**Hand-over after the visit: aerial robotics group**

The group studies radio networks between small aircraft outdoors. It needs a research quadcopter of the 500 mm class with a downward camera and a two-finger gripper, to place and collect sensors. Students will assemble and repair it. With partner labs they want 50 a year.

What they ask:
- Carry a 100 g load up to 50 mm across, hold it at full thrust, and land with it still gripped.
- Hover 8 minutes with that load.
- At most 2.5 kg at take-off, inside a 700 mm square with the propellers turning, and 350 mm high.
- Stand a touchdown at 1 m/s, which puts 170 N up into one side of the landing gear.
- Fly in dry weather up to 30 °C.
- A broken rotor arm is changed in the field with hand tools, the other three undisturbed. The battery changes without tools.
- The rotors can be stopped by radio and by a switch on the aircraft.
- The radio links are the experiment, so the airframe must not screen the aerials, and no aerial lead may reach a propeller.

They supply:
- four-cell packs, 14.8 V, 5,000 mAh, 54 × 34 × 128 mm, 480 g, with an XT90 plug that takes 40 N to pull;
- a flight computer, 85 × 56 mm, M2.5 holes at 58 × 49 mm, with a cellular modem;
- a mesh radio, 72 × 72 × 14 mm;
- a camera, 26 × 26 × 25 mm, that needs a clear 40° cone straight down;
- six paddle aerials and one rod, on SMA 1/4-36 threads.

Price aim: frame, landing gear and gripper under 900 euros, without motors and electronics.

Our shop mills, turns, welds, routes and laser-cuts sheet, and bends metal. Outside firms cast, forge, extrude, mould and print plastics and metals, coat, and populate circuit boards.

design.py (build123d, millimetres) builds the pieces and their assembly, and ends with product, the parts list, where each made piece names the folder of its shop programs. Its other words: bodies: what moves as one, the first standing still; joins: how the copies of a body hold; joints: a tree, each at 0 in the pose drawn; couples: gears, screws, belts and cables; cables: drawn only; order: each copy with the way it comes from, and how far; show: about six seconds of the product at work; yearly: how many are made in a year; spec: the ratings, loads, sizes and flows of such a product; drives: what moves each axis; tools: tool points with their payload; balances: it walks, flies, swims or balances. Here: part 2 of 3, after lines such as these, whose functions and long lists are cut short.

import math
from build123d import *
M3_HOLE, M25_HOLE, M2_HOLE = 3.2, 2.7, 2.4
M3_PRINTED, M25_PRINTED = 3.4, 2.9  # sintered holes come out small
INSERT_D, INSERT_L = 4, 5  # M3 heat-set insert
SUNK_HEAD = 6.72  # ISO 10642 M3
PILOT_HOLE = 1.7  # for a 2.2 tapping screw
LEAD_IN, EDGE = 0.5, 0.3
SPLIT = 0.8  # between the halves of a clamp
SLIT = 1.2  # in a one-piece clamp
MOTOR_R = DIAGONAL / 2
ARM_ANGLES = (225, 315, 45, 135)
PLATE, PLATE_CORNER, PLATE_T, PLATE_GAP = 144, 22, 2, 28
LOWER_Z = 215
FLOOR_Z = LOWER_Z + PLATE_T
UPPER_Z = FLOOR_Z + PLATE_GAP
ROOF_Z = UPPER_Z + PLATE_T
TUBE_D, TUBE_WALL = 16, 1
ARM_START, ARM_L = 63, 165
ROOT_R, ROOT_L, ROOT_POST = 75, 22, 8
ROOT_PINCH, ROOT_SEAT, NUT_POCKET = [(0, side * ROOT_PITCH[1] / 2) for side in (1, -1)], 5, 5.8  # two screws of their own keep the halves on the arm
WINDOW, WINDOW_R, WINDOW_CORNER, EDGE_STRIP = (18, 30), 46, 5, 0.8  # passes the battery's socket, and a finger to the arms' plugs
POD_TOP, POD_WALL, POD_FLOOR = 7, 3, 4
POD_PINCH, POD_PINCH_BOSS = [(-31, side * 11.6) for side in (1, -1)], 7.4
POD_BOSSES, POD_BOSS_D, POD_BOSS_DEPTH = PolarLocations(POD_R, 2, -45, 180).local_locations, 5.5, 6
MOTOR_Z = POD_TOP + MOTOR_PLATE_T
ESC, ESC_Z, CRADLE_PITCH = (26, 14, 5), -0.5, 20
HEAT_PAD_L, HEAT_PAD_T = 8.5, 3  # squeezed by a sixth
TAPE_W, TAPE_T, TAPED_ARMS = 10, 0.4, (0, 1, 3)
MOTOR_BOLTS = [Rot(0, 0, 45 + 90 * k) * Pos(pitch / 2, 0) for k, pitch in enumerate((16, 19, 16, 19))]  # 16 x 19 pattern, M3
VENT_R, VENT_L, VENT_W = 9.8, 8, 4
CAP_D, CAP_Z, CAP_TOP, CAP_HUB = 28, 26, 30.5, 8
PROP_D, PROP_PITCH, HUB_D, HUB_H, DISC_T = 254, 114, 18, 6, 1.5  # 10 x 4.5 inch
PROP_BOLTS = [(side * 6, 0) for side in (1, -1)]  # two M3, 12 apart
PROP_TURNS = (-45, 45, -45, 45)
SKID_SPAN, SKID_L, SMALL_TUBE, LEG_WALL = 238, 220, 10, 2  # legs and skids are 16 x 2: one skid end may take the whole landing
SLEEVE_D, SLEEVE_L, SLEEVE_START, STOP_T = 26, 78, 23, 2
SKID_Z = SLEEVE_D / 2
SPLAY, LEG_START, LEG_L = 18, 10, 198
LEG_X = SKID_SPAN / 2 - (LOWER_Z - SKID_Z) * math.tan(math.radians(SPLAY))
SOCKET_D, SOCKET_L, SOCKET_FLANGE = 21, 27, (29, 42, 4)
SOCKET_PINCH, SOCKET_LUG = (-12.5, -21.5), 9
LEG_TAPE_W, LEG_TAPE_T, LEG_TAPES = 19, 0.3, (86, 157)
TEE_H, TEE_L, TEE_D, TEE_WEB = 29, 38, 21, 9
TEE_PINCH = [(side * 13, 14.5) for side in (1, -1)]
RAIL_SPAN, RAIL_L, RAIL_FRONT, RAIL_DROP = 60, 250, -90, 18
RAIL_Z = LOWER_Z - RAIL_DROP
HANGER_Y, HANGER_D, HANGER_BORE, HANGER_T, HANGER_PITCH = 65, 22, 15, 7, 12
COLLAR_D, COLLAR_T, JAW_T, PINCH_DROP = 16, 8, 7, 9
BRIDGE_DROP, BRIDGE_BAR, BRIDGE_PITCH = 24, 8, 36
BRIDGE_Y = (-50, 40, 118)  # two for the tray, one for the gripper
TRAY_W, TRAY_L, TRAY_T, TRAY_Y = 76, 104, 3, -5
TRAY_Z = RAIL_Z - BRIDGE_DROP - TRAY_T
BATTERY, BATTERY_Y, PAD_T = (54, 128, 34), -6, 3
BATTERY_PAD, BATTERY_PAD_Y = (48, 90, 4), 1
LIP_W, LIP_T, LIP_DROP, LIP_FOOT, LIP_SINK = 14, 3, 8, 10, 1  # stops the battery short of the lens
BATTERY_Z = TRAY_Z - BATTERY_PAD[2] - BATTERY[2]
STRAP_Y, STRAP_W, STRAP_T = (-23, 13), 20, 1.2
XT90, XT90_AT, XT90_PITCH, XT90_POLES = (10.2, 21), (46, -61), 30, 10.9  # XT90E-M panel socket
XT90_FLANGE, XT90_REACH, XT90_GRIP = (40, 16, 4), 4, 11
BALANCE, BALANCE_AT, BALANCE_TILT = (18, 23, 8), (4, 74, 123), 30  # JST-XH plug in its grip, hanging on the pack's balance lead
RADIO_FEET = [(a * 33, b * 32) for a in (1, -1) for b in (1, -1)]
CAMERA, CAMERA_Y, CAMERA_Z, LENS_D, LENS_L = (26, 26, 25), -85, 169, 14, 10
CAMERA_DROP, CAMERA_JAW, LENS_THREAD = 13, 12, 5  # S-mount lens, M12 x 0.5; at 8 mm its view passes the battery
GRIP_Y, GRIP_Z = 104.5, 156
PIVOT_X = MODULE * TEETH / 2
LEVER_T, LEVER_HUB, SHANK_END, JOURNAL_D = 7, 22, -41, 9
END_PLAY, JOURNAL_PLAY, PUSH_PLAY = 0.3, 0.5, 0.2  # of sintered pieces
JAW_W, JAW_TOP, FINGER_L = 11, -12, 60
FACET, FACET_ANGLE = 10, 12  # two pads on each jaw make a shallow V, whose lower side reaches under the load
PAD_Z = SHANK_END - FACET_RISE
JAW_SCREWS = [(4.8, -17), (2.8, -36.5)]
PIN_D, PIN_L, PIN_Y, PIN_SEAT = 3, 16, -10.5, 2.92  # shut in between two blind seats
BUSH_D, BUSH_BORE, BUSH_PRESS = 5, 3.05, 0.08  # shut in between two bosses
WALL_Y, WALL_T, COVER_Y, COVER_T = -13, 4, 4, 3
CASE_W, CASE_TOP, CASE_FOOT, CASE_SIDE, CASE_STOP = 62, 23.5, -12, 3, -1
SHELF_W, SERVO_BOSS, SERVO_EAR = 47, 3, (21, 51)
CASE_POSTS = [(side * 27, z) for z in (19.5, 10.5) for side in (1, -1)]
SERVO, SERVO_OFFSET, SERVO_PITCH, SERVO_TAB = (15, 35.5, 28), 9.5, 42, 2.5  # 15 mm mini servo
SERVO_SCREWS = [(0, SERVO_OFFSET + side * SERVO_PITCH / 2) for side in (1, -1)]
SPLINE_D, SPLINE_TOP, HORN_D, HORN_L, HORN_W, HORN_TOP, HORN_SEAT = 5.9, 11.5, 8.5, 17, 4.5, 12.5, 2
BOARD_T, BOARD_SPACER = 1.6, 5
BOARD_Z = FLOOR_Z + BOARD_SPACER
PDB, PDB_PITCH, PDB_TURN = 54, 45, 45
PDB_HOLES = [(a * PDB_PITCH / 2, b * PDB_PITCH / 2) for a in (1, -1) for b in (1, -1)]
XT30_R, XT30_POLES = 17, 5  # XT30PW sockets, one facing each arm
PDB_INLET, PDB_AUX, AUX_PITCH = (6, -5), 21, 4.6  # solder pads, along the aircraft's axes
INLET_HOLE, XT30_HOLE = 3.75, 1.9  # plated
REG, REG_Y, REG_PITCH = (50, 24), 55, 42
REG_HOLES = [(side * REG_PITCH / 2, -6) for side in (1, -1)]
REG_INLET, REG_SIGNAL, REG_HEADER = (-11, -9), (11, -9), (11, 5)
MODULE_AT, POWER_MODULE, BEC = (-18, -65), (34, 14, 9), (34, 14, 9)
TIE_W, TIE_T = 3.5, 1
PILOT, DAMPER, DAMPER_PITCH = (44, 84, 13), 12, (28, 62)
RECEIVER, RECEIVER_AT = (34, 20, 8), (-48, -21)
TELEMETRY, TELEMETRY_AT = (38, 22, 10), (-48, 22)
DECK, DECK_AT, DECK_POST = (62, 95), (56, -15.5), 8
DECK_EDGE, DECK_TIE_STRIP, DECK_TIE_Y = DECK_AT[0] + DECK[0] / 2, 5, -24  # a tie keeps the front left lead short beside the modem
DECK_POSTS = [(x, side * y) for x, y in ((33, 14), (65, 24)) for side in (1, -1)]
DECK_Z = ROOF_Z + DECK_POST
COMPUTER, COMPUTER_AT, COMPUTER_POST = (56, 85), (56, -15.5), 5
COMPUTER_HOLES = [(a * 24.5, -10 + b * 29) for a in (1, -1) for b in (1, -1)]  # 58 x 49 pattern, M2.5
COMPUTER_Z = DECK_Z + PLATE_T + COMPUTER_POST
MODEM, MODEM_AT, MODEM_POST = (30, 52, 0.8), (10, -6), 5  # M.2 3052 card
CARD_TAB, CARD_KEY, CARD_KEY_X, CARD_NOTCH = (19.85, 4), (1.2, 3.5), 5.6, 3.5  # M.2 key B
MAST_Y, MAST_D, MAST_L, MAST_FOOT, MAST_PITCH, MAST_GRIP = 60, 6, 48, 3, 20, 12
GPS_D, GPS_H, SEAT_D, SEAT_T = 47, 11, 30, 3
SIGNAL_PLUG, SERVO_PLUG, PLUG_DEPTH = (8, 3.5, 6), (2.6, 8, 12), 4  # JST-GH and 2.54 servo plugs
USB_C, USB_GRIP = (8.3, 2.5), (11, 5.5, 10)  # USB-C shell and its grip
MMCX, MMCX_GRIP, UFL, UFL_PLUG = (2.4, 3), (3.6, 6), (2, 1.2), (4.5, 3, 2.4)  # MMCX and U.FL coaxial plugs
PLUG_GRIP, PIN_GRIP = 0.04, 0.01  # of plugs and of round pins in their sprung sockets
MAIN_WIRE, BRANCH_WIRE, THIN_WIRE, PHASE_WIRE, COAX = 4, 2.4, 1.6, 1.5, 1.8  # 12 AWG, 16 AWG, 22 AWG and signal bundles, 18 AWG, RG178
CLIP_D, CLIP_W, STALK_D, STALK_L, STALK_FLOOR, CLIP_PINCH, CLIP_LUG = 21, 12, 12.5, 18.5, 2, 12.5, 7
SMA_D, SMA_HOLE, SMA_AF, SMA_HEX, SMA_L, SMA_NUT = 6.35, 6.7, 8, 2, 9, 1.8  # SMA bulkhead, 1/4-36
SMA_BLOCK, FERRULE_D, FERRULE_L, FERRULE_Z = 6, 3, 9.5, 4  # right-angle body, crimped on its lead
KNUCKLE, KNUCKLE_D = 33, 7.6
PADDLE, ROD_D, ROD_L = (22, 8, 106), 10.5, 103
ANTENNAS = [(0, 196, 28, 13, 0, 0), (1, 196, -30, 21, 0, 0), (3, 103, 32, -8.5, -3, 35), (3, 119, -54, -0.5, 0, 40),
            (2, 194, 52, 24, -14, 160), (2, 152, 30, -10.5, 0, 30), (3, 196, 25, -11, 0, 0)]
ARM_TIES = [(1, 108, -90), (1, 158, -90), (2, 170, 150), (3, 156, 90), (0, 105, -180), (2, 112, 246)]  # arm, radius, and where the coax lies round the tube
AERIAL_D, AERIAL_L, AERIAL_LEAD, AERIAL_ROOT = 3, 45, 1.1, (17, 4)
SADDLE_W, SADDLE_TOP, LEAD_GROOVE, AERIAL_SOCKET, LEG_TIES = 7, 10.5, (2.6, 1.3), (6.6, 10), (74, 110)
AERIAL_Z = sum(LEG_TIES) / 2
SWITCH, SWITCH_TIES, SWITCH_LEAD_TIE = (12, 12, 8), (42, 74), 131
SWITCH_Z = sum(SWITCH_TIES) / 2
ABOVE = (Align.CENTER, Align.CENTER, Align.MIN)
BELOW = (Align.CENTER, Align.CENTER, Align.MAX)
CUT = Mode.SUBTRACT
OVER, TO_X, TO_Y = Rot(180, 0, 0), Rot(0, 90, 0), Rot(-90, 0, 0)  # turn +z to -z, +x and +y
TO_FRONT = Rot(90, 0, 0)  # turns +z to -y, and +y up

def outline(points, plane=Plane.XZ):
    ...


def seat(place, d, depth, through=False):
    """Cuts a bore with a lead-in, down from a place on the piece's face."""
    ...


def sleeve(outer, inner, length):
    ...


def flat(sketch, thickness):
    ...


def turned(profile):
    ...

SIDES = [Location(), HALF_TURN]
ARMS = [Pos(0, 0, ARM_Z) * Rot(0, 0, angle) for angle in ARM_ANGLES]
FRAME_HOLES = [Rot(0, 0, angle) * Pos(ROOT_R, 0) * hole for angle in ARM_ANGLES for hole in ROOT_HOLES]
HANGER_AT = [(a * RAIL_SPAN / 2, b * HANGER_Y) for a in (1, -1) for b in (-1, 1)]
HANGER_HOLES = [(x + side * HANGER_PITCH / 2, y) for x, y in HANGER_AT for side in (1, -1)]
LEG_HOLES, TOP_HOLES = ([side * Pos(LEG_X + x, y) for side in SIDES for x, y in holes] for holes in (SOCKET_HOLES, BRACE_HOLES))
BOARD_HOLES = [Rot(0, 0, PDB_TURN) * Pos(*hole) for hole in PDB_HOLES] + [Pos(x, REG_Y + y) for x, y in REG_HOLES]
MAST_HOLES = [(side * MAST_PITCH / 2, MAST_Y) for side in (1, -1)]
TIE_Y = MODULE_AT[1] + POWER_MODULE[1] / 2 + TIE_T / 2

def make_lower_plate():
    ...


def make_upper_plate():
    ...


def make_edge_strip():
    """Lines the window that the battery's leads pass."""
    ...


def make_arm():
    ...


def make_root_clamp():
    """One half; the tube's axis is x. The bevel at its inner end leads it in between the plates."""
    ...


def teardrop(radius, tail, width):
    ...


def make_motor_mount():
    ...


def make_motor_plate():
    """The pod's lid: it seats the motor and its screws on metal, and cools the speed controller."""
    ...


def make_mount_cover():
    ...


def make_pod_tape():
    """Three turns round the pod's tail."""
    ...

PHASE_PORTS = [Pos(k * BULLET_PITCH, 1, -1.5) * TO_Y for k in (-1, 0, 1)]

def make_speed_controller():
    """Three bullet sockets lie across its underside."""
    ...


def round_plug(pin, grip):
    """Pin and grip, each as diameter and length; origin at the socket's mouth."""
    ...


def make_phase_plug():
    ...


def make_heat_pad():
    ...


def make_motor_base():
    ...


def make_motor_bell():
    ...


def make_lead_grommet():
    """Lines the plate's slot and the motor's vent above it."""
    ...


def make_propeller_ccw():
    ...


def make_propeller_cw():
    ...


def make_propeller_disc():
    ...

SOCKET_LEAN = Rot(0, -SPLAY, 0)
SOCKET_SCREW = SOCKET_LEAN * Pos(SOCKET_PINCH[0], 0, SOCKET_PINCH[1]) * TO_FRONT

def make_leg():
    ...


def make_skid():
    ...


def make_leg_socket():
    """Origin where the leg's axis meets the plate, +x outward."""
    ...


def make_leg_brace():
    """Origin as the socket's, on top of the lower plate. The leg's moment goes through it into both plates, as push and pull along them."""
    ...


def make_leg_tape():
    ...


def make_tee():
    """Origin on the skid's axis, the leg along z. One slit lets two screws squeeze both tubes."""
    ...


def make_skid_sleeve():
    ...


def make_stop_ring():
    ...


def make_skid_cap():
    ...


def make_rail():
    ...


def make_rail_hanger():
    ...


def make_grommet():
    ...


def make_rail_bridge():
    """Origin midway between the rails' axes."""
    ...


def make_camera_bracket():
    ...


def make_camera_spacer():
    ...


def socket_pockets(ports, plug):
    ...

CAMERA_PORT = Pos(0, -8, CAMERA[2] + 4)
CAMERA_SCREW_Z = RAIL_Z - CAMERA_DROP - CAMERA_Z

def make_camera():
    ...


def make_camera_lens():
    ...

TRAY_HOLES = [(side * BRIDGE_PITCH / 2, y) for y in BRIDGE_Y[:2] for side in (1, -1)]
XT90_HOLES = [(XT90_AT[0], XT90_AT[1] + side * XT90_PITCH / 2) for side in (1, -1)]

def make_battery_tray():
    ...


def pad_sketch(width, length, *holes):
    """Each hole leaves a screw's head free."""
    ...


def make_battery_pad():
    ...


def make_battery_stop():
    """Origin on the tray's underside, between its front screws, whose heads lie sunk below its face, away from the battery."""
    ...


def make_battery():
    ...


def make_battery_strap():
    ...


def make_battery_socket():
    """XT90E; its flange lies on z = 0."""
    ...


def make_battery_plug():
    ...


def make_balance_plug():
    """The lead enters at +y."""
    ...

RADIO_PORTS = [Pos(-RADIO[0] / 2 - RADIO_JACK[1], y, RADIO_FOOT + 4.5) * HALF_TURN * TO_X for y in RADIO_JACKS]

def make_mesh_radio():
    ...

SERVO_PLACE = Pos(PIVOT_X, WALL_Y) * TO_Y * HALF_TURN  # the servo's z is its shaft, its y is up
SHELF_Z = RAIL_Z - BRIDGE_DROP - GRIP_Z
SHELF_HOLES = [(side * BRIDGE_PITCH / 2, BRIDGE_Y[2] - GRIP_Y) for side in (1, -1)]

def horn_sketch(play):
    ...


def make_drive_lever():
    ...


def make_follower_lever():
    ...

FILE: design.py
def make_pivot_bush():
    r, bore = (BUSH_D + BUSH_PRESS) / 2, BUSH_BORE / 2
    return turned([(bore, 0), (r, 0), (r, LEVER_T - 0.3), (r - 0.3, LEVER_T), (bore, LEVER_T)])


def case_outline(foot, corner):
    half = CASE_W / 2
    return [(-half, CASE_TOP), (-half, CASE_STOP), (-corner, foot), (corner, foot), (half, CASE_STOP), (half, CASE_TOP)]


def make_gripper_housing():
    boss_end = -LEVER_T / 2 - END_PLAY
    with BuildPart() as housing:
        extrude(outline(case_outline(CASE_FOOT, 23), Plane.XZ.offset(-WALL_Y)), amount=WALL_T, dir=(0, 1, 0))
        with BuildSketch(Plane(SERVO_PLACE)):
            with Locations((0, SERVO_OFFSET)):
                RectangleRounded(*SERVO_EAR, 6)
        extrude(amount=WALL_T)
        with BuildSketch(Plane.XZ.offset(-WALL_Y)):  # roof, posts, and side walls that stop the fingers before the teeth part
            with Locations((0, CASE_TOP)):
                Rectangle(CASE_W, CASE_TOP - CASE_STOP, align=(Align.CENTER, Align.MAX))
            with Locations((0, CASE_TOP - 2)):
                Rectangle(CASE_W - 2 * CASE_SIDE, 2 * CASE_TOP, align=(Align.CENTER, Align.MAX), mode=CUT)
            with Locations(*[(x, z + 1) for x, z in CASE_POSTS[2:]]):
                SlotOverall(10, 7.8, rotation=90)
            with Locations(*[(x, CASE_TOP) for x, _ in CASE_POSTS[:2]]):
                Rectangle(7.8, 12, align=(Align.CENTER, Align.MAX))
        extrude(amount=WALL_Y - COVER_Y)
        with Locations(Pos(-PIVOT_X, WALL_Y) * TO_Y):
            Cylinder(JOURNAL_D / 2, boss_end - WALL_Y, align=ABOVE)
        seat(Pos(-PIVOT_X, boss_end) * TO_Y, PIN_SEAT, boss_end - PIN_Y)
        with Locations(*[Pos(x, COVER_Y, z) * TO_Y for x, z in CASE_POSTS]):
            Cylinder(INSERT_D / 2, INSERT_L + 2, align=BELOW, mode=CUT)
        with Locations(*[SERVO_PLACE * Pos(*screw) for screw in SERVO_SCREWS]):
            Cylinder(2.8, WALL_T + SERVO_BOSS, align=ABOVE)
        with BuildSketch(Plane(SERVO_PLACE)):
            with Locations((0, SERVO_OFFSET)):
                Rectangle(SERVO[0] + 2 * PUSH_PLAY, SERVO[1] + 2 * PUSH_PLAY)
        extrude(amount=WALL_T + END_PLAY, mode=CUT)
        with Locations(*[SERVO_PLACE * Pos(*screw) for screw in SERVO_SCREWS]):
            Cylinder(PILOT_HOLE / 2, WALL_T + SERVO_BOSS, align=ABOVE, mode=CUT)
    return housing.part


def make_gripper_cover():
    back, boss_end = BRIDGE_Y[2] - GRIP_Y + COLLAR_T / 2, LEVER_T / 2 + END_PLAY
    with BuildPart() as cover:
        extrude(outline(case_outline(-8, 20), Plane.XZ.offset(-COVER_Y)), amount=COVER_T, dir=(0, 1, 0))
        with Locations((0, COVER_Y, SHELF_Z)):
            Box(SHELF_W, back - COVER_Y, COVER_T, align=(Align.CENTER, Align.MIN, Align.MAX))
        for x in (1.2 - SHELF_W / 2, 0, SHELF_W / 2 - 1.2):
            extrude(outline([(COVER_Y, SHELF_Z), (back, SHELF_Z), (back, SHELF_Z - COVER_T), (COVER_Y + 1, -1)], Plane.YZ.offset(x)), amount=1.2, both=True)
        with Locations(Pos(-PIVOT_X, COVER_Y) * TO_FRONT):
            Cylinder(JOURNAL_D / 2, COVER_Y - boss_end, align=ABOVE)
        seat(Pos(-PIVOT_X, boss_end) * TO_FRONT, PIN_D + PUSH_PLAY, PIN_Y + PIN_L + END_PLAY - boss_end)
        seat(Pos(PIVOT_X, COVER_Y) * TO_FRONT, JOURNAL_D + JOURNAL_PLAY, COVER_T)
        with Locations(*[Pos(x, COVER_Y, z) * TO_Y for x, z in CASE_POSTS], *[Pos(x, y, SHELF_Z) * OVER for x, y in SHELF_HOLES]):
            Cylinder(M3_PRINTED / 2, COVER_T, align=ABOVE, mode=CUT)
    return cover.part


def make_servo_case():
    """Origin on the shaft, in the tabs' bearing face."""
    with BuildPart() as case:
        with Locations((0, SERVO_OFFSET, WALL_T)):
            Box(*SERVO, align=BELOW)
        with BuildSketch():
            with Locations((0, SERVO_OFFSET)):
                Rectangle(SERVO[0], SERVO_PITCH + 6)
            with Locations(*SERVO_SCREWS):
                Circle(M2_HOLE / 2, mode=CUT)
        extrude(amount=-SERVO_TAB)
        with BuildSketch(Plane.XY.offset(WALL_T)):
            Circle(7)
            with Locations((0, 8)):
                Circle(4)
        extrude(amount=4)
        with Locations((0, 0, 2)):
            Cylinder(SPLINE_D / 2 + 0.05, 8, align=ABOVE, mode=CUT)
    return case.part


def make_servo_output():
    with BuildPart() as output:
        with Locations((0, 0, SPLINE_TOP)):
            Cylinder(SPLINE_D / 2, SPLINE_TOP - 2.1, align=BELOW)
            Cylinder(2.5 / 2, 6, align=BELOW, mode=CUT)
    return output.part


def make_servo_horn():
    with BuildPart() as horn:
        extrude(Pos(0, 0, HORN_TOP) * horn_sketch(0), amount=-2)
        with Locations((0, 0, HORN_TOP)):
            Cylinder(HORN_D / 2, 4, align=BELOW)
            Cylinder(M25_HOLE / 2, 4, align=BELOW, mode=CUT)
        with Locations((0, 0, SPLINE_TOP)):
            Cylinder(SPLINE_D / 2, 4, align=BELOW, mode=CUT)
    return horn.part


# ================================================================ boards, radios and the mast
def board_sketch(size, holes):
    with BuildSketch() as board:
        RectangleRounded(*size, 3)
        with Locations(*holes):
            Circle(M3_HOLE / 2, mode=CUT)
    return board.sketch


def make_power_board():
    with BuildPart() as board:
        with BuildSketch():
            add(board_sketch((PDB, PDB), PDB_HOLES))
            with Locations(*[Rot(0, 0, -PDB_TURN) * Pos(side * PDB_INLET[0], PDB_INLET[1]) for side in (1, -1)]):
                Circle(INLET_HOLE / 2, mode=CUT)
            with PolarLocations(XT30_R, 4), GridLocations(0, XT30_POLES, 1, 2):
                Circle(XT30_HOLE / 2, mode=CUT)
        extrude(amount=BOARD_T)
    return board.part


def make_servo_board():
    return flat(board_sketch(REG, REG_HOLES), BOARD_T)


def make_xt30_socket():
    """Origin between its pins, on the board; the mouth faces +x."""
    with BuildPart() as socket:
        with Locations((4.5, 0)):
            Box(12, 10.2, 5.2, align=ABOVE)
        with Locations((10.5, 0, 2.6)):
            Box(8, 8.4 + PLUG_GRIP, 3.6 + PLUG_GRIP)
    return socket.part


def make_xt30_plug():
    with BuildPart() as plug:
        with Locations((10.5, 0, 2.6)):
            Box(10, 10.2, 5.2, align=(Align.MIN, Align.CENTER, Align.CENTER))
            Box(8, 8.4, 3.6, mode=CUT)
    return plug.part


SERVO_HEADER_PORT = Pos(0, 6, 2.3) * TO_Y * Rot(0, 0, 90)


def make_servo_header():
    with BuildPart() as header:
        with Locations((0, 2)):
            Box(10, 8, 4.6, align=ABOVE)
        socket_pockets([SERVO_HEADER_PORT], SERVO_PLUG)
    return header.part


def plug(size):
    with BuildPart() as body:
        with Locations((0, 0, -PLUG_DEPTH)):
            Box(size[0] + PLUG_GRIP, size[1] + PLUG_GRIP, size[2], align=ABOVE)
        chamfer(body.edges().group_by(Axis.Z)[0], EDGE)
        Box(size[0] - 1, size[1] - 1, 2 * size[2], mode=CUT)  # the wires' way to their contacts
    return body.part


def make_signal_plug():
    return plug(SIGNAL_PLUG)


def make_servo_plug():
    return plug(SERVO_PLUG)


def make_computer_plug():
    with BuildPart() as plug:
        Box(*USB_GRIP, align=ABOVE)
        fillet(plug.edges().filter_by(Axis.Z), 2)
        Box(USB_C[0] + PLUG_GRIP, USB_C[1] + PLUG_GRIP, PLUG_DEPTH, align=BELOW)
    return plug.part


def wrapped(size, radius):
    with BuildPart() as unit:
        Box(*size, align=ABOVE)
        fillet(unit.edges().filter_by(Axis.X), radius)
        chamfer(unit.faces().filter_by(Axis.X).edges(), 0.8)
    return unit.part


def make_power_module():
    return wrapped(POWER_MODULE, 3)


def make_computer_regulator():
    return wrapped(BEC, 3)


RECEIVER_PORTS = [Pos(x, 5, RECEIVER[2]) * Rot(0, 0, 90) for x in (-1, -6)]
TELEMETRY_PORT = Pos(0, TELEMETRY[1] / 2, TELEMETRY[2] / 2) * TO_Y


def make_control_receiver():
    with BuildPart() as receiver:
        add(wrapped(RECEIVER, 1.5))
        with Locations(*RECEIVER_PORTS):
            Cylinder(UFL[0] / 2, UFL[1], align=ABOVE)
    return receiver.part


def make_telemetry_radio():
    with BuildPart() as radio:
        add(wrapped(TELEMETRY, 1.5))
        with Locations(TELEMETRY_PORT):
            Cylinder(MMCX[0] / 2, MMCX[1], align=BELOW, mode=CUT)
    return radio.part


def make_mmcx_plug():
    return round_plug(MMCX, MMCX_GRIP)


def make_ufl_plug():
    """Origin at the foot of its socket; the lead leaves toward +x."""
    reach, width, high = UFL_PLUG
    with BuildPart() as plug:
        Cylinder(width / 2, high, align=ABOVE)
        Box(reach, width - 0.8, high, align=(Align.MIN, Align.CENTER, Align.MIN))
        Cylinder((UFL[0] - PLUG_GRIP) / 2, UFL[1], align=ABOVE, mode=CUT)
    return plug.part


MODULE_PAD = (24, 13, (-RAIL_SPAN / 2 + HANGER_PITCH / 2 - MODULE_AT[0], -HANGER_Y - MODULE_AT[1]))  # its hole clears a hanger screw


def make_module_pad():
    return flat(pad_sketch(*MODULE_PAD), PAD_T)


def make_cable_tie():
    """Round the lower plate's edge and both modules; origin on the plate's underside."""
    front, back = -PLATE / 2, TIE_Y - TIE_T / 2
    height = PLATE_T + PAD_T + POWER_MODULE[2] + BEC[2]
    with BuildPart() as tie:
        with BuildSketch(Plane.YZ):
            with Locations(((front + back) / 2, height / 2)):
                RectangleRounded(back - front + 2 * TIE_T, height + 2 * TIE_T, TIE_T)
                Rectangle(back - front, height, mode=CUT)
            with Locations((back, height + TIE_T / 2)):
                Rectangle(4.5, 3.5, align=(Align.MAX, Align.MIN))
        extrude(amount=TIE_W / 2, both=True)
    return tie.part


def make_damping_pad():
    return flat(pad_sketch(DAMPER, DAMPER), PAD_T)


PWM_PORTS = [Pos(x, -PILOT[1] / 2, PILOT[2] / 2) * TO_FRONT for x in (-14, 14, 7, -7, 0)]  # four rotors, then the gripper
# power, control receiver, computer, telemetry, satellite receiver
PILOT_PORTS = [Pos(x, y, PILOT[2]) for x, y in ((-13, -30), (13, -30), (-13, 0), (-13, 30), (13, 30))]
SWITCH_PORT = Pos(-13, 15, PILOT[2])


def make_autopilot():
    with BuildPart() as pilot:
        with BuildSketch():
            RectangleRounded(*PILOT[:2], 3)
        extrude(amount=PILOT[2])
        chamfer(pilot.edges().group_by(Axis.Z)[-1], 1)
        socket_pockets(PWM_PORTS, SERVO_PLUG)
        socket_pockets([*PILOT_PORTS, SWITCH_PORT], SIGNAL_PLUG)
    return pilot.part


COMPUTER_POSTS = [(COMPUTER_AT[0] + x, COMPUTER_AT[1] + y) for x, y in COMPUTER_HOLES]


def deck_sketch():
    with BuildSketch() as deck:
        with Locations(DECK_AT):
            RectangleRounded(*DECK, 5)
        with Locations((54, -45)):  # over the front left arm's screws
            RectangleRounded(38, 29, 5, mode=CUT)
        with Locations((DECK_EDGE - DECK_TIE_STRIP - TIE_T, DECK_TIE_Y)):
            SlotOverall(6, 3, rotation=90, mode=CUT)
        with Locations((DECK_AT[0], 0)):
            RectangleRounded(30, 28, 5, mode=CUT)
        with Locations(*DECK_POSTS):
            Circle(M3_HOLE / 2, mode=CUT)
        with Locations(*COMPUTER_POSTS):
            Circle(M25_HOLE / 2, mode=CUT)
    return deck.sketch


def make_upper_deck():
    return flat(deck_sketch(), PLATE_T)


MODEM_SCREW = (MODEM_AT[0], MODEM_AT[1] - MODEM[1] / 2)
PORT_Z = BOARD_T + 2.75
POWER_PORT = Pos(-13, -COMPUTER[1] / 2, PORT_Z) * TO_FRONT
# autopilot, camera, mesh radio
COMPUTER_PORTS = [Pos(-COMPUTER[0] / 2, -8, PORT_Z) * Rot(0, 0, -90) * TO_FRONT,
                  Pos(1, -COMPUTER[1] / 2, PORT_Z) * TO_FRONT, Pos(18, COMPUTER[1] / 2, PORT_Z) * TO_Y]


def card_sketch():
    """The keyed tab is at +y, the screw's notch at -y."""
    with BuildSketch() as card:
        with Locations((0, -MODEM[1] / 2)):
            Rectangle(MODEM[0], MODEM[1] - CARD_TAB[1], align=(Align.CENTER, Align.MIN))
            Rectangle(CARD_TAB[0], MODEM[1], align=(Align.CENTER, Align.MIN))
            Circle(CARD_NOTCH / 2, mode=CUT)
        with Locations((CARD_KEY_X, MODEM[1] / 2)):
            Rectangle(*CARD_KEY, align=(Align.CENTER, Align.MAX), mode=CUT)
    return card.sketch


def make_computer():
    with BuildPart() as computer:
        with BuildSketch():
            RectangleRounded(*COMPUTER, 3)
            with Locations(*COMPUTER_HOLES):
                Circle(M25_HOLE / 2, mode=CUT)
        extrude(amount=BOARD_T)
        with Locations(POWER_PORT, *COMPUTER_PORTS):
            Box(11, 5.5, 6, align=BELOW)
        with Locations((0, COMPUTER[1] / 2 - 9, BOARD_T)), GridLocations(18, 0, 3, 1):  # USB and network sockets
            Box(14, 18, 11, align=ABOVE)
        with Locations((-12, -10, BOARD_T)):  # processor under its heat sink
            Box(14, 22, 2.5, align=ABOVE)
            with GridLocations(3, 0, 5, 1):
                Box(1.2, 22, 6.5, align=ABOVE)
        with Locations((MODEM_AT[0], MODEM_AT[1] + MODEM[1] / 2 - CARD_TAB[1], BOARD_T)):  # M.2 socket
            Box(22, 8.5, MODEM_POST + 2, align=(Align.CENTER, Align.MIN, Align.MIN))
        extrude(Pos(*MODEM_AT, BOARD_T + MODEM_POST) * card_sketch(), amount=MODEM[2] - PLUG_GRIP, mode=CUT)
        with Locations((*MODEM_AT, BOARD_T)):  # SIM holder
            Box(14, 15, 1.5, align=ABOVE)
        with Locations((15, 3 - COMPUTER[1] / 2, BOARD_T)):  # the modem's 3.3 V supply
            Box(8, 6, 3.2, align=ABOVE)
        with Locations((*MODEM_SCREW, BOARD_T)):
            Cylinder(3, MODEM_POST, align=ABOVE)
            Cylinder(3 / 2, MODEM_POST, align=ABOVE, mode=CUT)
        socket_pockets(COMPUTER_PORTS, SIGNAL_PLUG)
        socket_pockets([POWER_PORT], USB_C)
    return computer.part


MODEM_PORTS = [Pos(side * 13, y, MODEM[2]) * Rot(0, 0, 90 - side * 90) for side, y in ((-1, -21), (1, -21), (1, 10), (1, 18))]


def make_modem():
    with BuildPart() as modem:
        extrude(card_sketch(), amount=MODEM[2])
        with Locations((0, 0, MODEM[2])):  # shield and heat sink
            Box(21, 40, 3, align=ABOVE)
            with GridLocations(3.3, 0, 7, 1):
                Box(1.2, 40, 6.3, align=ABOVE)
        with Locations(*MODEM_PORTS):
            Cylinder(UFL[0] / 2, UFL[1], align=ABOVE)
    return modem.part


def make_mast_foot():
    with BuildPart() as foot:
        with BuildSketch():
            SlotOverall(MAST_PITCH + 9, 12)
            with GridLocations(MAST_PITCH, 0, 2, 1):
                Circle(M3_PRINTED / 2, mode=CUT)
        extrude(amount=MAST_FOOT)
        Cylinder(5.5, MAST_FOOT + MAST_GRIP, align=ABOVE)
        seat(Pos(0, 0, MAST_FOOT + MAST_GRIP), MAST_D + 0.3, MAST_GRIP)
    return foot.part


def make_mast():
    return sleeve(MAST_D, MAST_D - 2 * TUBE_WALL, MAST_L)


def make_receiver_seat():
    """Origin at the mast's end."""
    with BuildPart() as top:
        revolve(outline([(0, SEAT_T), (SEAT_D / 2, SEAT_T), (SEAT_D / 2, 1), (7, -1), (5, -4), (5, -MAST_GRIP), (0, -MAST_GRIP)]), Axis.Z)
        seat(Pos(0, 0, -MAST_GRIP) * OVER, MAST_D + 0.3, MAST_GRIP)
    return top.part


def make_satellite_receiver():
    r = GPS_D / 2
    with BuildPart() as puck:
        with BuildSketch(Plane.XZ):
            with BuildLine():
                Polyline((0, GPS_H), (0, 0), (r - 2, 0), (r, 2), (r, 5))
                Spline((r, 5), (r - 6, GPS_H - 1.5), (0, GPS_H), tangents=((0, 1), (-1, 0)))
            make_face()
        revolve(axis=Axis.Z)
    return puck.part


# ================================================================ antennas
def make_antenna_clamp():
    """The arm's axis is x; the jack hangs in the stalk below it. It comes in with its lead through the slot at -x, and drops into a hexagon."""
    with BuildPart() as clamp:
        with Locations(TO_X):
            Cylinder(CLIP_D / 2, CLIP_W)
        with BuildSketch():
            with Locations((0, CLIP_PINCH - 3)):
                SlotOverall(14, 8, rotation=90)
        extrude(amount=CLIP_LUG / 2, both=True)
        with BuildSketch():
            Circle(STALK_D / 2)
            Rectangle(CLIP_W - 0.2, 2 * STALK_D, mode=Mode.INTERSECT)
        extrude(amount=-STALK_L)
        seat(Pos(CLIP_W / 2, 0) * TO_X, TUBE_D, CLIP_W, through=True)
        with BuildSketch():
            RegularPolygon(SMA_AF / 2 + PUSH_PLAY, 6, major_radius=False, rotation=30)
        extrude(amount=STALK_FLOOR - STALK_L, mode=CUT)
        Cylinder(SMA_HOLE / 2, STALK_L, align=BELOW, mode=CUT)
        Box(CLIP_W, SMA_HOLE, STALK_L - STALK_FLOOR, align=(Align.MAX, Align.CENTER, Align.MAX), mode=CUT)
        Box(2 * CLIP_W, CLIP_D, SLIT, align=(Align.CENTER, Align.MIN, Align.CENTER), mode=CUT)
        with Locations((0, CLIP_PINCH)):
            Cylinder(M25_PRINTED / 2, 2 * CLIP_LUG, mode=CUT)
        with Locations(Pos(0, CLIP_PINCH, CLIP_LUG / 2), Pos(0, CLIP_PINCH, -CLIP_LUG / 2) * OVER):
            Cylinder(3, 5, align=ABOVE, mode=CUT)
    return clamp.part


def tube_tie(reach, width):
    """Round a tube and what lies on its -x side, so far out and so wide."""
    r = TUBE_D / 2
    with BuildPart() as tie:
        extrude(teardrop(r + TIE_T, reach + TIE_T, width + TIE_T), amount=TIE_W / 2, both=True)
        with Locations((r + 1.6, 0)):
            Box(3.2, 4.5, TIE_W + 1)
        extrude(teardrop(r, reach, width), amount=TIE_W, both=True, mode=CUT)
    return tie.part


def make_arm_tie():
    return tube_tie(TUBE_D / 2 + 2, 2 * COAX)


def make_leg_tie():
    return tube_tie(SADDLE_TOP, SADDLE_W)


def make_deck_tie():
    """Round the computer deck's edge and the lead under it; origin on the deck's underside, at its edge."""
    room = COAX + 0.2
    with BuildPart() as tie:
        with BuildSketch(Plane.XZ):
            with Locations((-DECK_TIE_STRIP / 2, (PLATE_T - room) / 2)):
                RectangleRounded(DECK_TIE_STRIP + 2 * TIE_T, PLATE_T + room + 2 * TIE_T, TIE_T)
                Rectangle(DECK_TIE_STRIP, PLATE_T + room, mode=CUT)
            with Locations((-DECK_TIE_STRIP / 2, -room - TIE_T / 2)):
                Rectangle(4.5, 3.5, align=(Align.CENTER, Align.MAX))
        extrude(amount=TIE_W / 2, both=True)
    return tie.part


def make_switch_holder():
    """In the right leg's frame, +y outward. A saddle under two ties, with a pocket for the arming switch and a way out for its lead."""
    width, length = SWITCH[0] + 2 * PUSH_PLAY, SWITCH[1] + 2 * PUSH_PLAY
    outward = (Align.CENTER, Align.MIN, Align.CENTER)
    with BuildPart() as holder:
        with BuildSketch(Plane.XY.offset(SWITCH_TIES[0] - TIE_W)):
            Rectangle(SADDLE_W, SADDLE_TOP, align=(Align.CENTER, Align.MIN))
            Circle(TUBE_D / 2, mode=CUT)
        extrude(amount=SWITCH_TIES[1] - SWITCH_TIES[0] + 2 * TIE_W)
        with Locations((0, SADDLE_TOP - 2, SWITCH_Z)):
            Box(width + 4, 8, length + 4, align=outward)
        with Locations((0, SADDLE_TOP, SWITCH_Z)):
            Box(width, 8, length, align=outward, mode=CUT)
        with Locations((0, SADDLE_TOP + 2, SWITCH_Z)):
            Box(3, 8, length, align=(Align.CENTER, Align.MIN, Align.MIN), mode=CUT)
    return holder.part


def make_arming_switch():
    with BuildPart() as switch:
        Box(*SWITCH, align=ABOVE)
        with Locations((0, 0, SWITCH[2])):
            Cylinder(3, 2, align=ABOVE)
    return switch.part


AERIALS = [Pos(0, AERIAL_ROOT[0], AERIAL_Z + side * AERIAL_ROOT[1]) * Rot(side * 45, 0, 0) * TO_Y for side in (1, -1)]


def make_aerial_holder():
    """In the leg's frame. A saddle under two ties, with a groove for the leads."""
    (socket_d, socket_l), floor = AERIAL_SOCKET, SADDLE_TOP - LEAD_GROOVE[1]
    with BuildPart() as holder:
        with BuildSketch(Plane.XY.offset(LEG_TIES[0] - TIE_W)):
            Rectangle(SADDLE_W, SADDLE_TOP, align=(Align.CENTER, Align.MIN))
            Circle(TUBE_D / 2, mode=CUT)
        extrude(amount=LEG_TIES[1] - LEG_TIES[0] + 2 * TIE_W)
        half = [(SADDLE_TOP, 10), (AERIAL_ROOT[0] + 3, 7)]
        extrude(Pos(0, 0, AERIAL_Z) * outline(half + [(y, -z) for y, z in reversed(half)], Plane.YZ), amount=SADDLE_W / 2, both=True)
        with Locations(*AERIALS):
            Cylinder(socket_d / 2, socket_l, align=ABOVE)
        with Locations((0, floor, AERIAL_Z - AERIAL_ROOT[1] - 2)):
            Box(LEAD_GROOVE[0], AERIAL_ROOT[0] - floor, LEG_TIES[1], align=(Align.CENTER, Align.MIN, Align.MIN), mode=CUT)
        for place in AERIALS:
            seat(place * Pos(0, 0, socket_l), AERIAL_D + PUSH_PLAY, socket_l)
    return holder.part


def make_aerial():
    with BuildPart() as aerial:
        Cylinder(AERIAL_D / 2, AERIAL_L, align=ABOVE)
        fillet(aerial.edges().sort_by(Axis.Z)[-1], 1)
    return aerial.part


def make_antenna_jack():
    with BuildPart() as jack:
        with BuildSketch():
            RegularPolygon(SMA_AF / 2, 6, major_radius=False, rotation=30)
        extrude(amount=SMA_HEX)
        with Locations((0, 0, SMA_HEX)):
            Box(SMA_BLOCK, SMA_BLOCK, SMA_BLOCK, align=ABOVE)
        with Locations(Pos(0, 0, FERRULE_Z) * TO_X):
            Cylinder(FERRULE_D / 2, FERRULE_L, align=BELOW)
        Cylinder(SMA_D / 2, SMA_L, align=BELOW)
        with Locations((0, 0, -SMA_L)):
            Cylinder(2.3, 2, align=ABOVE, mode=CUT)
    return jack.part


def make_jack_nut():
    with BuildPart() as nut:
        with BuildSketch():
            RegularPolygon(SMA_AF / 2, 6, major_radius=False)
            Circle(SMA_D / 2, mode=CUT)
        extrude(amount=-SMA_NUT)
    return nut.part


BASE_DROP = STALK_L + SMA_NUT


def make_antenna_base():
    length = KNUCKLE - BASE_DROP
    with BuildPart() as base:
        revolve(outline([(SMA_D / 2, 0), (4.5, 0), (5, -0.5), (5, -7), (4.4, -7.8), (3, -8.2), (3, -length), (0, -length), (0, -6), (SMA_D / 2, -6)]), Axis.Z)
        with Locations((0, 0, -length)):
            Sphere(KNUCKLE_D / 2)
    return base.part


def make_paddle():
    """Origin at the knuckle."""
    width, thick, length = PADDLE
    half = width / 2
    with BuildPart() as paddle:
        with BuildSketch(Plane.XZ) as face:
            add(outline([(-6, -1.5), (4, -1.5), (half, -3), (half, -length), (-half, -length), (-half, -10), (-6, -9)], Plane.XY))
            fillet(face.vertices().filter_by(lambda corner: corner.Y == -3), 6)
            fillet(face.vertices().group_by(Axis.Y)[0], 4)
        extrude(amount=thick / 2, both=True)
        with BuildSketch():
            RectangleRounded(width + 0.2, thick + 0.2, thick / 2)
        extrude(amount=-length - 1, mode=Mode.INTERSECT)
        with BuildSketch(Plane.XZ):  # seam of the two shells
            Rectangle(2 * width, 3 * length)
            add(offset(face.sketch_local, -EDGE, mode=Mode.PRIVATE), mode=CUT)
        extrude(amount=EDGE / 2, both=True, mode=CUT)
        Sphere(KNUCKLE_D / 2 + 0.03, mode=CUT)
    return paddle.part


def make_rod():
    r = ROD_D / 2
    with BuildPart() as rod:
        revolve(outline([(0, -1.5), (r - 1, -1.5), (r, -5), (r, 1 - ROD_L), (r - 1, -ROD_L), (0, -ROD_L)]), Axis.Z)
        Sphere(KNUCKLE_D / 2 + 0.03, mode=CUT)
    return rod.part


# ================================================================ standard parts
def hex_socket(top, across, depth):
    with BuildSketch(Plane.XY.offset(top)) as key:
        RegularPolygon(across / 2, 6, major_radius=False)
    extrude(key.sketch, amount=-depth, mode=CUT)


def shank(d, length):
    return [(0, -length), (0.38 * d, -length), (d / 2, 0.12 * d - length), (d / 2, 0)]


def cap_screw(d, length):
    head, key = {2.5: (4.5, 2), 3: (5.5, 2.5)}[d]
    with BuildPart() as screw:
        revolve(outline([*shank(d, length), (head / 2, 0), (head / 2, 0.9 * d), (head / 2 - 0.1 * d, d), (0, d)]), Axis.Z)
        hex_socket(d, key, 0.55 * d)
    return screw.part


def button_screw(d, length):
    head, high, key = {2.5: (4.7, 1.4, 1.5), 3: (5.7, 1.65, 2)}[d]
    with BuildPart() as screw:
        with BuildSketch(Plane.XZ):
            with BuildLine():
                Polyline((0.22 * head, high), (0, high), *shank(d, length), (head / 2, 0), (head / 2, 0.15 * high))
                RadiusArc((head / 2, 0.15 * high), (0.22 * head, high), -0.6 * head)
            make_face()
        revolve(axis=Axis.Z)
        hex_socket(high, key, 0.6 * high)
    return screw.part


def sunk_screw(length):
    """M3; origin on top of its head."""
    with BuildPart() as screw:
        revolve(outline([*shank(3, length)[:-1], (3 / 2, (3 - SUNK_HEAD) / 2), (SUNK_HEAD / 2, 0), (0, 0)]), Axis.Z)
        hex_socket(0, 2, 1.1)
    return screw.part


def tapping_screw(length):
    with BuildPart() as screw:
        revolve(outline([(0, -length), (0.2, -length), (1.1, 1.8 - length), (1.1, 0), (2.1, 0), (2.1, 1), (1.4, 1.8), (0, 1.8)]), Axis.Z)
        with Locations((0, 0, 1.8)), PolarLocations(0, 2, 0, 180):
            Box(2.2, 0.5, 0.9, align=BELOW, mode=CUT)
    return screw.part


def hex_nut(d, across, high, collar=0.0):
    with BuildPart() as nut:
        with BuildSketch():
            RegularPolygon(across / 2, 6, major_radius=False)
        extrude(amount=high)
        if collar:
            with Locations((0, 0, high)):
                Cone(0.47 * across, 0.4 * across, collar, align=ABOVE)
        Cylinder(d / 2, high + collar, align=ABOVE, mode=CUT)
    return nut.part


def make_computer_post():
    with BuildPart() as post:
        with BuildSketch():
            RegularPolygon(2.35, 6, major_radius=False)
        extrude(amount=COMPUTER_POST)
        Cylinder(2.5 / 2, 5, align=BELOW)
        with Locations((0, 0, 1)):
            Cylinder(2.5 / 2, COMPUTER_POST, align=ABOVE, mode=CUT)
    return post.part


def make_insert():
    return turned([(3 / 2, 0), (INSERT_D / 2, 0), (INSERT_D / 2, -INSERT_L), (3 / 2, -INSERT_L)])


def make_pivot_pin():
    length, r = PIN_L, PIN_D / 2
    return turned([(0, 0), (r - 0.3, 0), (r, 0.3), (r, length - 0.3), (r - 0.3, length), (0, length)])


# ================================================================ where each copy stands
def up(z, spots, turn=Location()):
    return [Pos(0, 0, z) * (spot if isinstance(spot, Location) else Pos(*spot)) * turn for spot in spots]


def each(frames, places):
    return [frame * place for frame in frames for place in places]


PODS = each(ARMS, [Pos(MOTOR_R, 0)])
MOTORS = each(PODS, [Pos(0, 0, MOTOR_Z)])
CONTROLLERS = each(PODS, [Pos(0, 0, ESC_Z)])
ROOTS = each(ARMS, [Pos(ROOT_R, 0)])
BELLS = [motor * Rot(0, 0, turn) for motor, turn in zip(MOTORS, PROP_TURNS)]
SOCKETS = each(SIDES, [Pos(LEG_X, 0, LOWER_Z)])
SKIDS = each(SIDES, [Pos(SKID_SPAN / 2, 0, SKID_Z)])
TEES = each(SKIDS, [SOCKET_LEAN])
SWITCH_LEG = TEES[1] * Rot(0, 0, -90)  # the right leg, +y outward
SKID_ENDS = each(SKIDS, [TO_Y, TO_FRONT])
BRIDGES = [Pos(0, y, RAIL_Z) for y in BRIDGE_Y]
GRIPPER = Pos(0, GRIP_Y, GRIP_Z)
FINGERS = [GRIPPER * side * Pos(PIVOT_X, 0) for side in SIDES]
JAW_BOLTS = [GRIPPER * Pos(side * (PIVOT_X + x), 0, z) for side in (1, -1) for x, z in JAW_SCREWS]
CLIPS = [ARMS[arm] * Pos(radius, 0) * Rot(roll, 0, 0) for arm, radius, roll, *_ in ANTENNAS]
BLADES = [Pos((clip * Pos(0, 0, -KNUCKLE)).position) * Rot(along, across, twist) for clip, (*_, across, along, twist) in zip(CLIPS, ANTENNAS)]
POWER_BOARD = Pos(0, 0, BOARD_Z) * Rot(0, 0, PDB_TURN)
SERVO_BOARD = Pos(0, REG_Y, BOARD_Z)
XT30S = [Rot(0, 0, angle) * Pos(XT30_R, 0, BOARD_Z + BOARD_T) for angle in ARM_ANGLES]
HEADER = SERVO_BOARD * Pos(*REG_HEADER, BOARD_T)
AUTOPILOT = Pos(0, 0, ROOF_Z + PAD_T)
COMPUTER_PLACE = Pos(*COMPUTER_AT, COMPUTER_Z)
MODEM_PLACE = COMPUTER_PLACE * Pos(*MODEM_AT, BOARD_T + MODEM_POST)
CAMERA_PLACE = Pos(0, CAMERA_Y, CAMERA_Z)
RADIO_PLACE = Pos(0, TRAY_Y, TRAY_Z + TRAY_T)
RECEIVER_PLACE, TELEMETRY_PLACE = Pos(*RECEIVER_AT, ROOF_Z), Pos(*TELEMETRY_AT, ROOF_Z)
MAST_TOP = ROOF_Z + MAST_FOOT + MAST_L
SHELF_SCREWS = each([GRIPPER], up(SHELF_Z - COVER_T, SHELF_HOLES, OVER))
BRIDGE_PINCH = each(each(BRIDGES, SIDES), [Pos(RAIL_SPAN / 2, 0, -PINCH_DROP) * TO_X])

TEE_BOLTS = each(TEES, [Pos(0, y, z) * TO_X for y, z in TEE_PINCH])
CLIP_BOLTS = each(CLIPS, [Pos(0, CLIP_PINCH)])

AT = {
    "Lower plate": [Pos(0, 0, LOWER_Z)],
    "Upper plate": [Pos(0, 0, UPPER_Z)],
    "Edge strip": [Rot(0, 0, ARM_ANGLES[1]) * Pos(WINDOW_R, 0, LOWER_Z)],
    "Root clamp": each(ROOTS, [OVER]) + ROOTS,
    "Root screw": each(ROOTS, up(ROOT_SEAT, ROOT_PINCH)),
    "Root nut": each(ROOTS, up(-ROOT_SEAT, ROOT_PINCH, OVER)),
    "Arm": each(ARMS, [Pos(ARM_START, 0) * TO_X]),
    "Frame screw": up(ROOF_Z, FRAME_HOLES),
    "Frame nut": up(LOWER_Z, FRAME_HOLES, OVER),
    "Motor mount": PODS,
    "Mount cover": PODS,
    "Pod insert": each(PODS, up(-SPLIT / 2, POD_PINCH)),
    "Pod screw": each(PODS, up(MOTOR_Z, POD_PINCH)),
    "Nose screw": each(PODS, up(-POD_BOSS_DEPTH, POD_BOSSES, OVER)),
    "Pod tape": [PODS[arm] for arm in TAPED_ARMS],
    "Speed controller": CONTROLLERS,
    "Phase plug": each(CONTROLLERS, PHASE_PORTS),
    "Heat pad": each(PODS, up(POD_TOP - HEAT_PAD_T, SIDES)),
    "Motor plate": each(PODS, [Pos(0, 0, POD_TOP)]),
    "Motor base": MOTORS,
    "Motor bell": BELLS,
    "Motor screw": each(PODS, up(POD_TOP, MOTOR_BOLTS, OVER)),
    "Lead grommet": each(PODS, [Pos(0, VENT_R, POD_TOP)]),
    "Propeller CCW": each(BELLS[0::2], [Pos(0, 0, CAP_TOP)]),
    "Propeller CW": each(BELLS[1::2], [Pos(0, 0, CAP_TOP)]),
    "Propeller disc": each(BELLS, [Pos(0, 0, CAP_TOP + HUB_H)]),
    "Propeller screw": each(BELLS, up(CAP_TOP + HUB_H + DISC_T, PROP_BOLTS)),
    "Leg socket": SOCKETS,
    "Socket screw": up(LOWER_Z - SOCKET_FLANGE[2], LEG_HOLES, OVER),
    "Leg brace": each(SOCKETS, [Pos(0, 0, PLATE_T)]),
    "Brace insert": up(FLOOR_Z, LEG_HOLES, OVER) + up(UPPER_Z, TOP_HOLES),
    "Brace screw": up(ROOF_Z, TOP_HOLES),
    "Leg tape": [TEES[1] * Pos(0, 0, z) for z in LEG_TAPES],
    "Leg": each(TEES, [Pos(0, 0, LEG_START)]),
    "Tee": TEES,
    "Leg screw": each(SOCKETS, [SOCKET_SCREW * Pos(0, 0, SOCKET_LUG / 2)]) + each(TEE_BOLTS, [Pos(0, 0, TEE_WEB / 2)]),
    "Leg nut": each(SOCKETS, [SOCKET_SCREW * OVER * Pos(0, 0, SOCKET_LUG / 2)]) + each(TEE_BOLTS, [OVER * Pos(0, 0, TEE_WEB / 2)]),
    "Skid": each(SKIDS, [Pos(0, -SKID_L / 2) * TO_Y]),
    "Stop ring": each(SKID_ENDS, [Pos(0, 0, SLEEVE_START - STOP_T)]) + each(SKID_ENDS, [Pos(0, 0, SLEEVE_START + SLEEVE_L)]),
    "Skid sleeve": each(SKID_ENDS, [Pos(0, 0, SLEEVE_START)]),
    "Skid cap": each(SKID_ENDS, [Pos(0, 0, SKID_L / 2)]),
    "Rail": [Pos(side * RAIL_SPAN / 2, RAIL_FRONT, RAIL_Z) * TO_Y for side in (1, -1)],
    "Rail hanger": up(RAIL_Z, HANGER_AT),
    "Grommet": up(RAIL_Z, HANGER_AT, TO_Y),
    "Hanger insert": up(LOWER_Z, HANGER_HOLES),
    "Hanger screw": up(FLOOR_Z, HANGER_HOLES),
    "Rail bridge": BRIDGES,
    "Bridge insert": each(BRIDGES, [Pos(side * BRIDGE_PITCH / 2, 0, -BRIDGE_DROP) * OVER for side in (1, -1)]),
    "Bridge screw": each(BRIDGE_PINCH, [Pos(0, 0, JAW_T)]),
    "Bridge nut": each(BRIDGE_PINCH, [OVER * Pos(0, 0, JAW_T)]),
    "Battery tray": [Pos(0, 0, TRAY_Z)],
    "Tray screw": up(TRAY_Z, TRAY_HOLES[2:], OVER),
    "Battery stop": [Pos(0, BRIDGE_Y[0], TRAY_Z)],
    "Stop screw": up(TRAY_Z - LIP_T + LIP_SINK, TRAY_HOLES[:2], OVER),
    "Mesh radio": [RADIO_PLACE],
    "Radio screw": up(TRAY_Z, [(x, TRAY_Y + y) for x, y in RADIO_FEET] + XT90_HOLES, OVER),
    "Battery socket": [Pos(*XT90_AT, TRAY_Z + TRAY_T)],
    "Battery plug": [Pos(*XT90_AT, TRAY_Z + TRAY_T - XT90_REACH)],
    "Battery pad": [Pos(0, BATTERY_PAD_Y, TRAY_Z - BATTERY_PAD[2])],
    "Battery": [Pos(0, BATTERY_Y, BATTERY_Z)],
    "Balance plug": [Pos(*BALANCE_AT) * Rot(0, BALANCE_TILT, 0) * TO_FRONT],
    "Battery strap": [Pos(0, y, BATTERY_Z) for y in STRAP_Y],
    "Camera bracket": [Pos(RAIL_SPAN / 2, CAMERA_Y, RAIL_Z)],
    "Camera spacer": [CAMERA_PLACE * Pos(CAMERA[0] / 2, 0, CAMERA_SCREW_Z) * TO_X],
    "Camera": [CAMERA_PLACE],
    "Camera lens": [CAMERA_PLACE],
    "Camera screw": [CAMERA_PLACE * Pos(RAIL_SPAN / 2 + CAMERA_JAW, 0, CAMERA_SCREW_Z) * TO_X],
    "Gripper housing": [GRIPPER],
    "Gripper cover": [GRIPPER],
    "Gripper insert": [GRIPPER * Pos(x, COVER_Y, z) * TO_Y for x, z in CASE_POSTS],
    "Gripper screw": [GRIPPER * Pos(x, COVER_Y + COVER_T, z) * TO_Y for x, z in CASE_POSTS] + SHELF_SCREWS,
    "Servo case": [GRIPPER * SERVO_PLACE],
    "Servo output": [GRIPPER * SERVO_PLACE],
    "Servo horn": [GRIPPER * SERVO_PLACE],
    "Servo screw": each([GRIPPER * SERVO_PLACE], up(-SERVO_TAB, SERVO_SCREWS, OVER)),
    "Horn screw": [FINGERS[0] * Pos(0, HORN_SEAT) * TO_Y],
    "Drive lever": FINGERS[:1],
    "Follower lever": FINGERS[1:],
    "Pivot bush": [FINGERS[1] * Pos(0, -LEVER_T / 2) * TO_Y],
    "Pivot pin": [GRIPPER * Pos(-PIVOT_X, PIN_Y) * TO_Y],
    "Jaw": FINGERS,
    "Jaw screw": each(JAW_BOLTS, [TO_FRONT * Pos(0, 0, JAW_W / 2)]),
    "Jaw nut": each(JAW_BOLTS, [TO_Y * Pos(0, 0, JAW_W / 2)]),
    "Finger pad": each(FINGERS, [Pos(0, 0, PAD_Z) * Rot(0, -side * FACET_ANGLE, 0) * Pos(0, 0, side * FACET / 2) * Rot(0, 0, -90) * TO_FRONT for side in (1, -1)]),
    "Power board": [POWER_BOARD],
    "Servo board": [SERVO_BOARD],
    "Board spacer": up(FLOOR_Z, BOARD_HOLES),
    "Board screw": up(BOARD_Z + BOARD_T, BOARD_HOLES),
    "Board nut": up(LOWER_Z, BOARD_HOLES, OVER),
    "XT30 socket": XT30S,
    "XT30 plug": XT30S,
    "Servo header": [HEADER],
    "Module pad": [Pos(*MODULE_AT, FLOOR_Z)],
    "Power module": [Pos(*MODULE_AT, FLOOR_Z + PAD_T)],
    "Computer regulator": [Pos(*MODULE_AT, FLOOR_Z + PAD_T + POWER_MODULE[2])],
    "Cable tie": [Pos(MODULE_AT[0], 0, LOWER_Z)],
    "Damping pad": up(ROOF_Z, GridLocations(*DAMPER_PITCH, 2, 2).local_locations),
    "Autopilot": [AUTOPILOT],
    "Control receiver": [RECEIVER_PLACE],
    "Aerial holder": TEES[:1],
    "Aerial": each(TEES[:1], AERIALS),
    "Leg tie": [leg * Pos(0, 0, z) * Rot(0, 0, -90) for leg, ties in ((TEES[0], LEG_TIES), (SWITCH_LEG, SWITCH_TIES)) for z in ties],
    "Switch holder": [SWITCH_LEG],
    "Arming switch": [SWITCH_LEG * Pos(0, SADDLE_TOP, SWITCH_Z) * TO_Y],
    "Telemetry radio": [TELEMETRY_PLACE],
    "Deck post": up(ROOF_Z, DECK_POSTS),
    "Post screw": up(UPPER_Z, DECK_POSTS, OVER) + up(DECK_Z + PLATE_T, DECK_POSTS),
    "Upper deck": [Pos(0, 0, DECK_Z)],
    "Computer post": up(DECK_Z + PLATE_T, COMPUTER_POSTS),
    "Computer": [COMPUTER_PLACE],
    "Computer screw": up(COMPUTER_Z + BOARD_T, COMPUTER_POSTS),
    "Computer nut": up(DECK_Z, COMPUTER_POSTS, OVER),
    "Modem": [MODEM_PLACE],
    "Modem screw": [COMPUTER_PLACE * Pos(*MODEM_SCREW, BOARD_T + MODEM_POST + MODEM[2])],
    "UFL plug": each([MODEM_PLACE], MODEM_PORTS) + each([RECEIVER_PLACE], RECEIVER_PORTS),
    "MMCX plug": each([RADIO_PLACE], RADIO_PORTS) + [TELEMETRY_PLACE * TELEMETRY_PORT],
    "Mast foot": [Pos(0, MAST_Y, ROOF_Z)],
    "Mast screw": up(ROOF_Z + MAST_FOOT, MAST_HOLES),
    "Mast nut": up(UPPER_Z, MAST_HOLES, OVER),
    "Mast": [Pos(0, MAST_Y, ROOF_Z + MAST_FOOT)],
    "Receiver seat": [Pos(0, MAST_Y, MAST_TOP)],
    "Satellite receiver": [Pos(0, MAST_Y, MAST_TOP + SEAT_T)],
    "Signal plug": each([AUTOPILOT], PILOT_PORTS) + each([COMPUTER_PLACE], COMPUTER_PORTS) + [CAMERA_PLACE * CAMERA_PORT, AUTOPILOT * SWITCH_PORT],
    "Computer plug": [COMPUTER_PLACE * POWER_PORT],
    "Servo plug": each([AUTOPILOT], PWM_PORTS) + [HEADER * SERVO_HEADER_PORT],
    "Antenna clamp": CLIPS,
    "Arm tie": [ARMS[arm] * Pos(radius, 0) * Rot(angle + 180, 0, 0) * TO_X for arm, radius, angle in ARM_TIES]
               + [SWITCH_LEG * Pos(0, 0, SWITCH_LEAD_TIE) * Rot(0, 0, -90)],  # the last holds the arming switch's lead to its leg
    "Deck tie": [Pos(DECK_EDGE, DECK_TIE_Y, DECK_Z)],
    "Clamp screw": each(CLIP_BOLTS, [Pos(0, 0, CLIP_LUG / 2)]),
    "Clamp nut": each(CLIP_BOLTS, [OVER * Pos(0, 0, CLIP_LUG / 2)]),
    "Antenna jack": each(CLIPS, [Pos(0, 0, STALK_FLOOR - STALK_L)]),
    "Jack nut": each(CLIPS, [Pos(0, 0, -STALK_L)]),
    "Paddle base": each(CLIPS[:6], [Pos(0, 0, -BASE_DROP)]),
    "Paddle": BLADES[:6],
    "Rod base": each(CLIPS[6:], [Pos(0, 0, -BASE_DROP)]),
    "Rod": BLADES[6:],
}


def copies(name, piece):
    return [place * piece for place in AT[name]]


if __name__ == "__main__":
    locknut, small_nut, insert = hex_nut(3, 5.5, 2.4, 1.6), hex_nut(2.5, 5, 2, 0.75), make_insert()
    assembly = Compound(children=[
        *copies("Lower plate", make_lower_plate()),  # Lower plate
        *copies("Upper plate", make_upper_plate()),  # Upper plate
        *copies("Edge strip", make_edge_strip()),  # Edge strip
        *copies("Root clamp", make_root_clamp()),  # Root clamp
        *copies("Root screw", cap_screw(3, 16)),  # Root screw
        *copies("Root nut", locknut),  # Root nut
        *copies("Arm", make_arm()),  # Arm
        *copies("Frame screw", cap_screw(3, 38)),  # Frame screw
        *copies("Frame nut", locknut),  # Frame nut
        *copies("Motor mount", make_motor_mount()),  # Motor mount
        *copies("Mount cover", make_mount_cover()),  # Mount cover
        *copies("Pod insert", insert),  # Pod insert
        *copies("Pod screw", button_screw(3, 14)),  # Pod screw
        *copies("Nose screw", button_screw(2.5, 16)),  # Nose screw
        *copies("Pod tape", make_pod_tape()),  # Pod tape
        *copies("Speed controller", make_speed_controller()),  # Speed controller
        *copies("Phase plug", make_phase_plug()),  # Phase plug
        *copies("Heat pad", make_heat_pad()),  # Heat pad
        *copies("Motor plate", make_motor_plate()),  # Motor plate
        *copies("Motor base", make_motor_base()),  # Motor base
        *copies("Motor bell", make_motor_bell()),  # Motor bell
        *copies("Motor screw", button_screw(3, 6)),  # Motor screw
        *copies("Lead grommet", make_lead_grommet()),  # Lead grommet
        *copies("Propeller CCW", make_propeller_ccw()),  # Propeller CCW
        *copies("Propeller CW", make_propeller_cw()),  # Propeller CW
        *copies("Propeller disc", make_propeller_disc()),  # Propeller disc
        *copies("Propeller screw", button_screw(3, 12)),  # Propeller screw
        *copies("Leg socket", make_leg_socket()),  # Leg socket
        *copies("Socket screw", cap_screw(3, 12)),  # Socket screw
        *copies("Leg brace", make_leg_brace()),  # Leg brace
        *copies("Brace insert", insert),  # Brace insert
        *copies("Brace screw", button_screw(3, 8)),  # Brace screw
        *copies("Leg", make_leg()),  # Leg
        *copies("Leg tape", make_leg_tape()),  # Leg tape
        *copies("Tee", make_tee()),  # Tee
        *copies("Leg screw", cap_screw(3, 14)),  # Leg screw
        *copies("Leg nut", locknut),  # Leg nut
        *copies("Skid", make_skid()),  # Skid
        *copies("Stop ring", make_stop_ring()),  # Stop ring
        *copies("Skid sleeve", make_skid_sleeve()),  # Skid sleeve
        *copies("Skid cap", make_skid_cap()),  # Skid cap
        *copies("Rail", make_rail()),  # Rail
        *copies("Rail hanger", make_rail_hanger()),  # Rail hanger
        *copies("Grommet", make_grommet()),  # Grommet
        *copies("Hanger insert", insert),  # Hanger insert
        *copies("Hanger screw", button_screw(3, 6)),  # Hanger screw
        *copies("Rail bridge", make_rail_bridge()),  # Rail bridge
        *copies("Bridge insert", insert),  # Bridge insert
        *copies("Bridge screw", cap_screw(3, 20)),  # Bridge screw
        *copies("Bridge nut", locknut),  # Bridge nut
        *copies("Battery tray", make_battery_tray()),  # Battery tray
        *copies("Tray screw", button_screw(3, 8)),  # Tray screw
        *copies("Battery stop", make_battery_stop()),  # Battery stop
        *copies("Stop screw", sunk_screw(10)),  # Stop screw
        *copies("Mesh radio", make_mesh_radio()),  # Mesh radio
        *copies("Radio screw", button_screw(2.5, 6)),  # Radio screw
        *copies("Battery socket", make_battery_socket()),  # Battery socket
        *copies("Battery plug", make_battery_plug()),  # Battery plug
        *copies("Battery pad", make_battery_pad()),  # Battery pad
        *copies("Battery", make_battery()),  # Battery
        *copies("Balance plug", make_balance_plug()),  # Balance plug
        *copies("Battery strap", make_battery_strap()),  # Battery strap
        *copies("Camera bracket", make_camera_bracket()),  # Camera bracket
        *copies("Camera spacer", make_camera_spacer()),  # Camera spacer
        *copies("Camera", make_camera()),  # Camera
        *copies("Camera lens", make_camera_lens()),  # Camera lens
        *copies("Camera screw", cap_screw(3, 35)),  # Camera screw
        *copies("Gripper housing", make_gripper_housing()),  # Gripper housing
        *copies("Gripper cover", make_gripper_cover()),  # Gripper cover
        *copies("Gripper insert", insert),  # Gripper insert
        *copies("Gripper screw", button_screw(3, 8)),  # Gripper screw
        *copies("Servo case", make_servo_case()),  # Servo case
        *copies("Servo output", make_servo_output()),  # Servo output
        *copies("Servo horn", make_servo_horn()),  # Servo horn
        *copies("Servo screw", tapping_screw(9.5)),  # Servo screw
        *copies("Horn screw", cap_screw(2.5, 8)),  # Horn screw
        *copies("Drive lever", make_drive_lever()),  # Drive lever
        *copies("Follower lever", make_follower_lever()),  # Follower lever
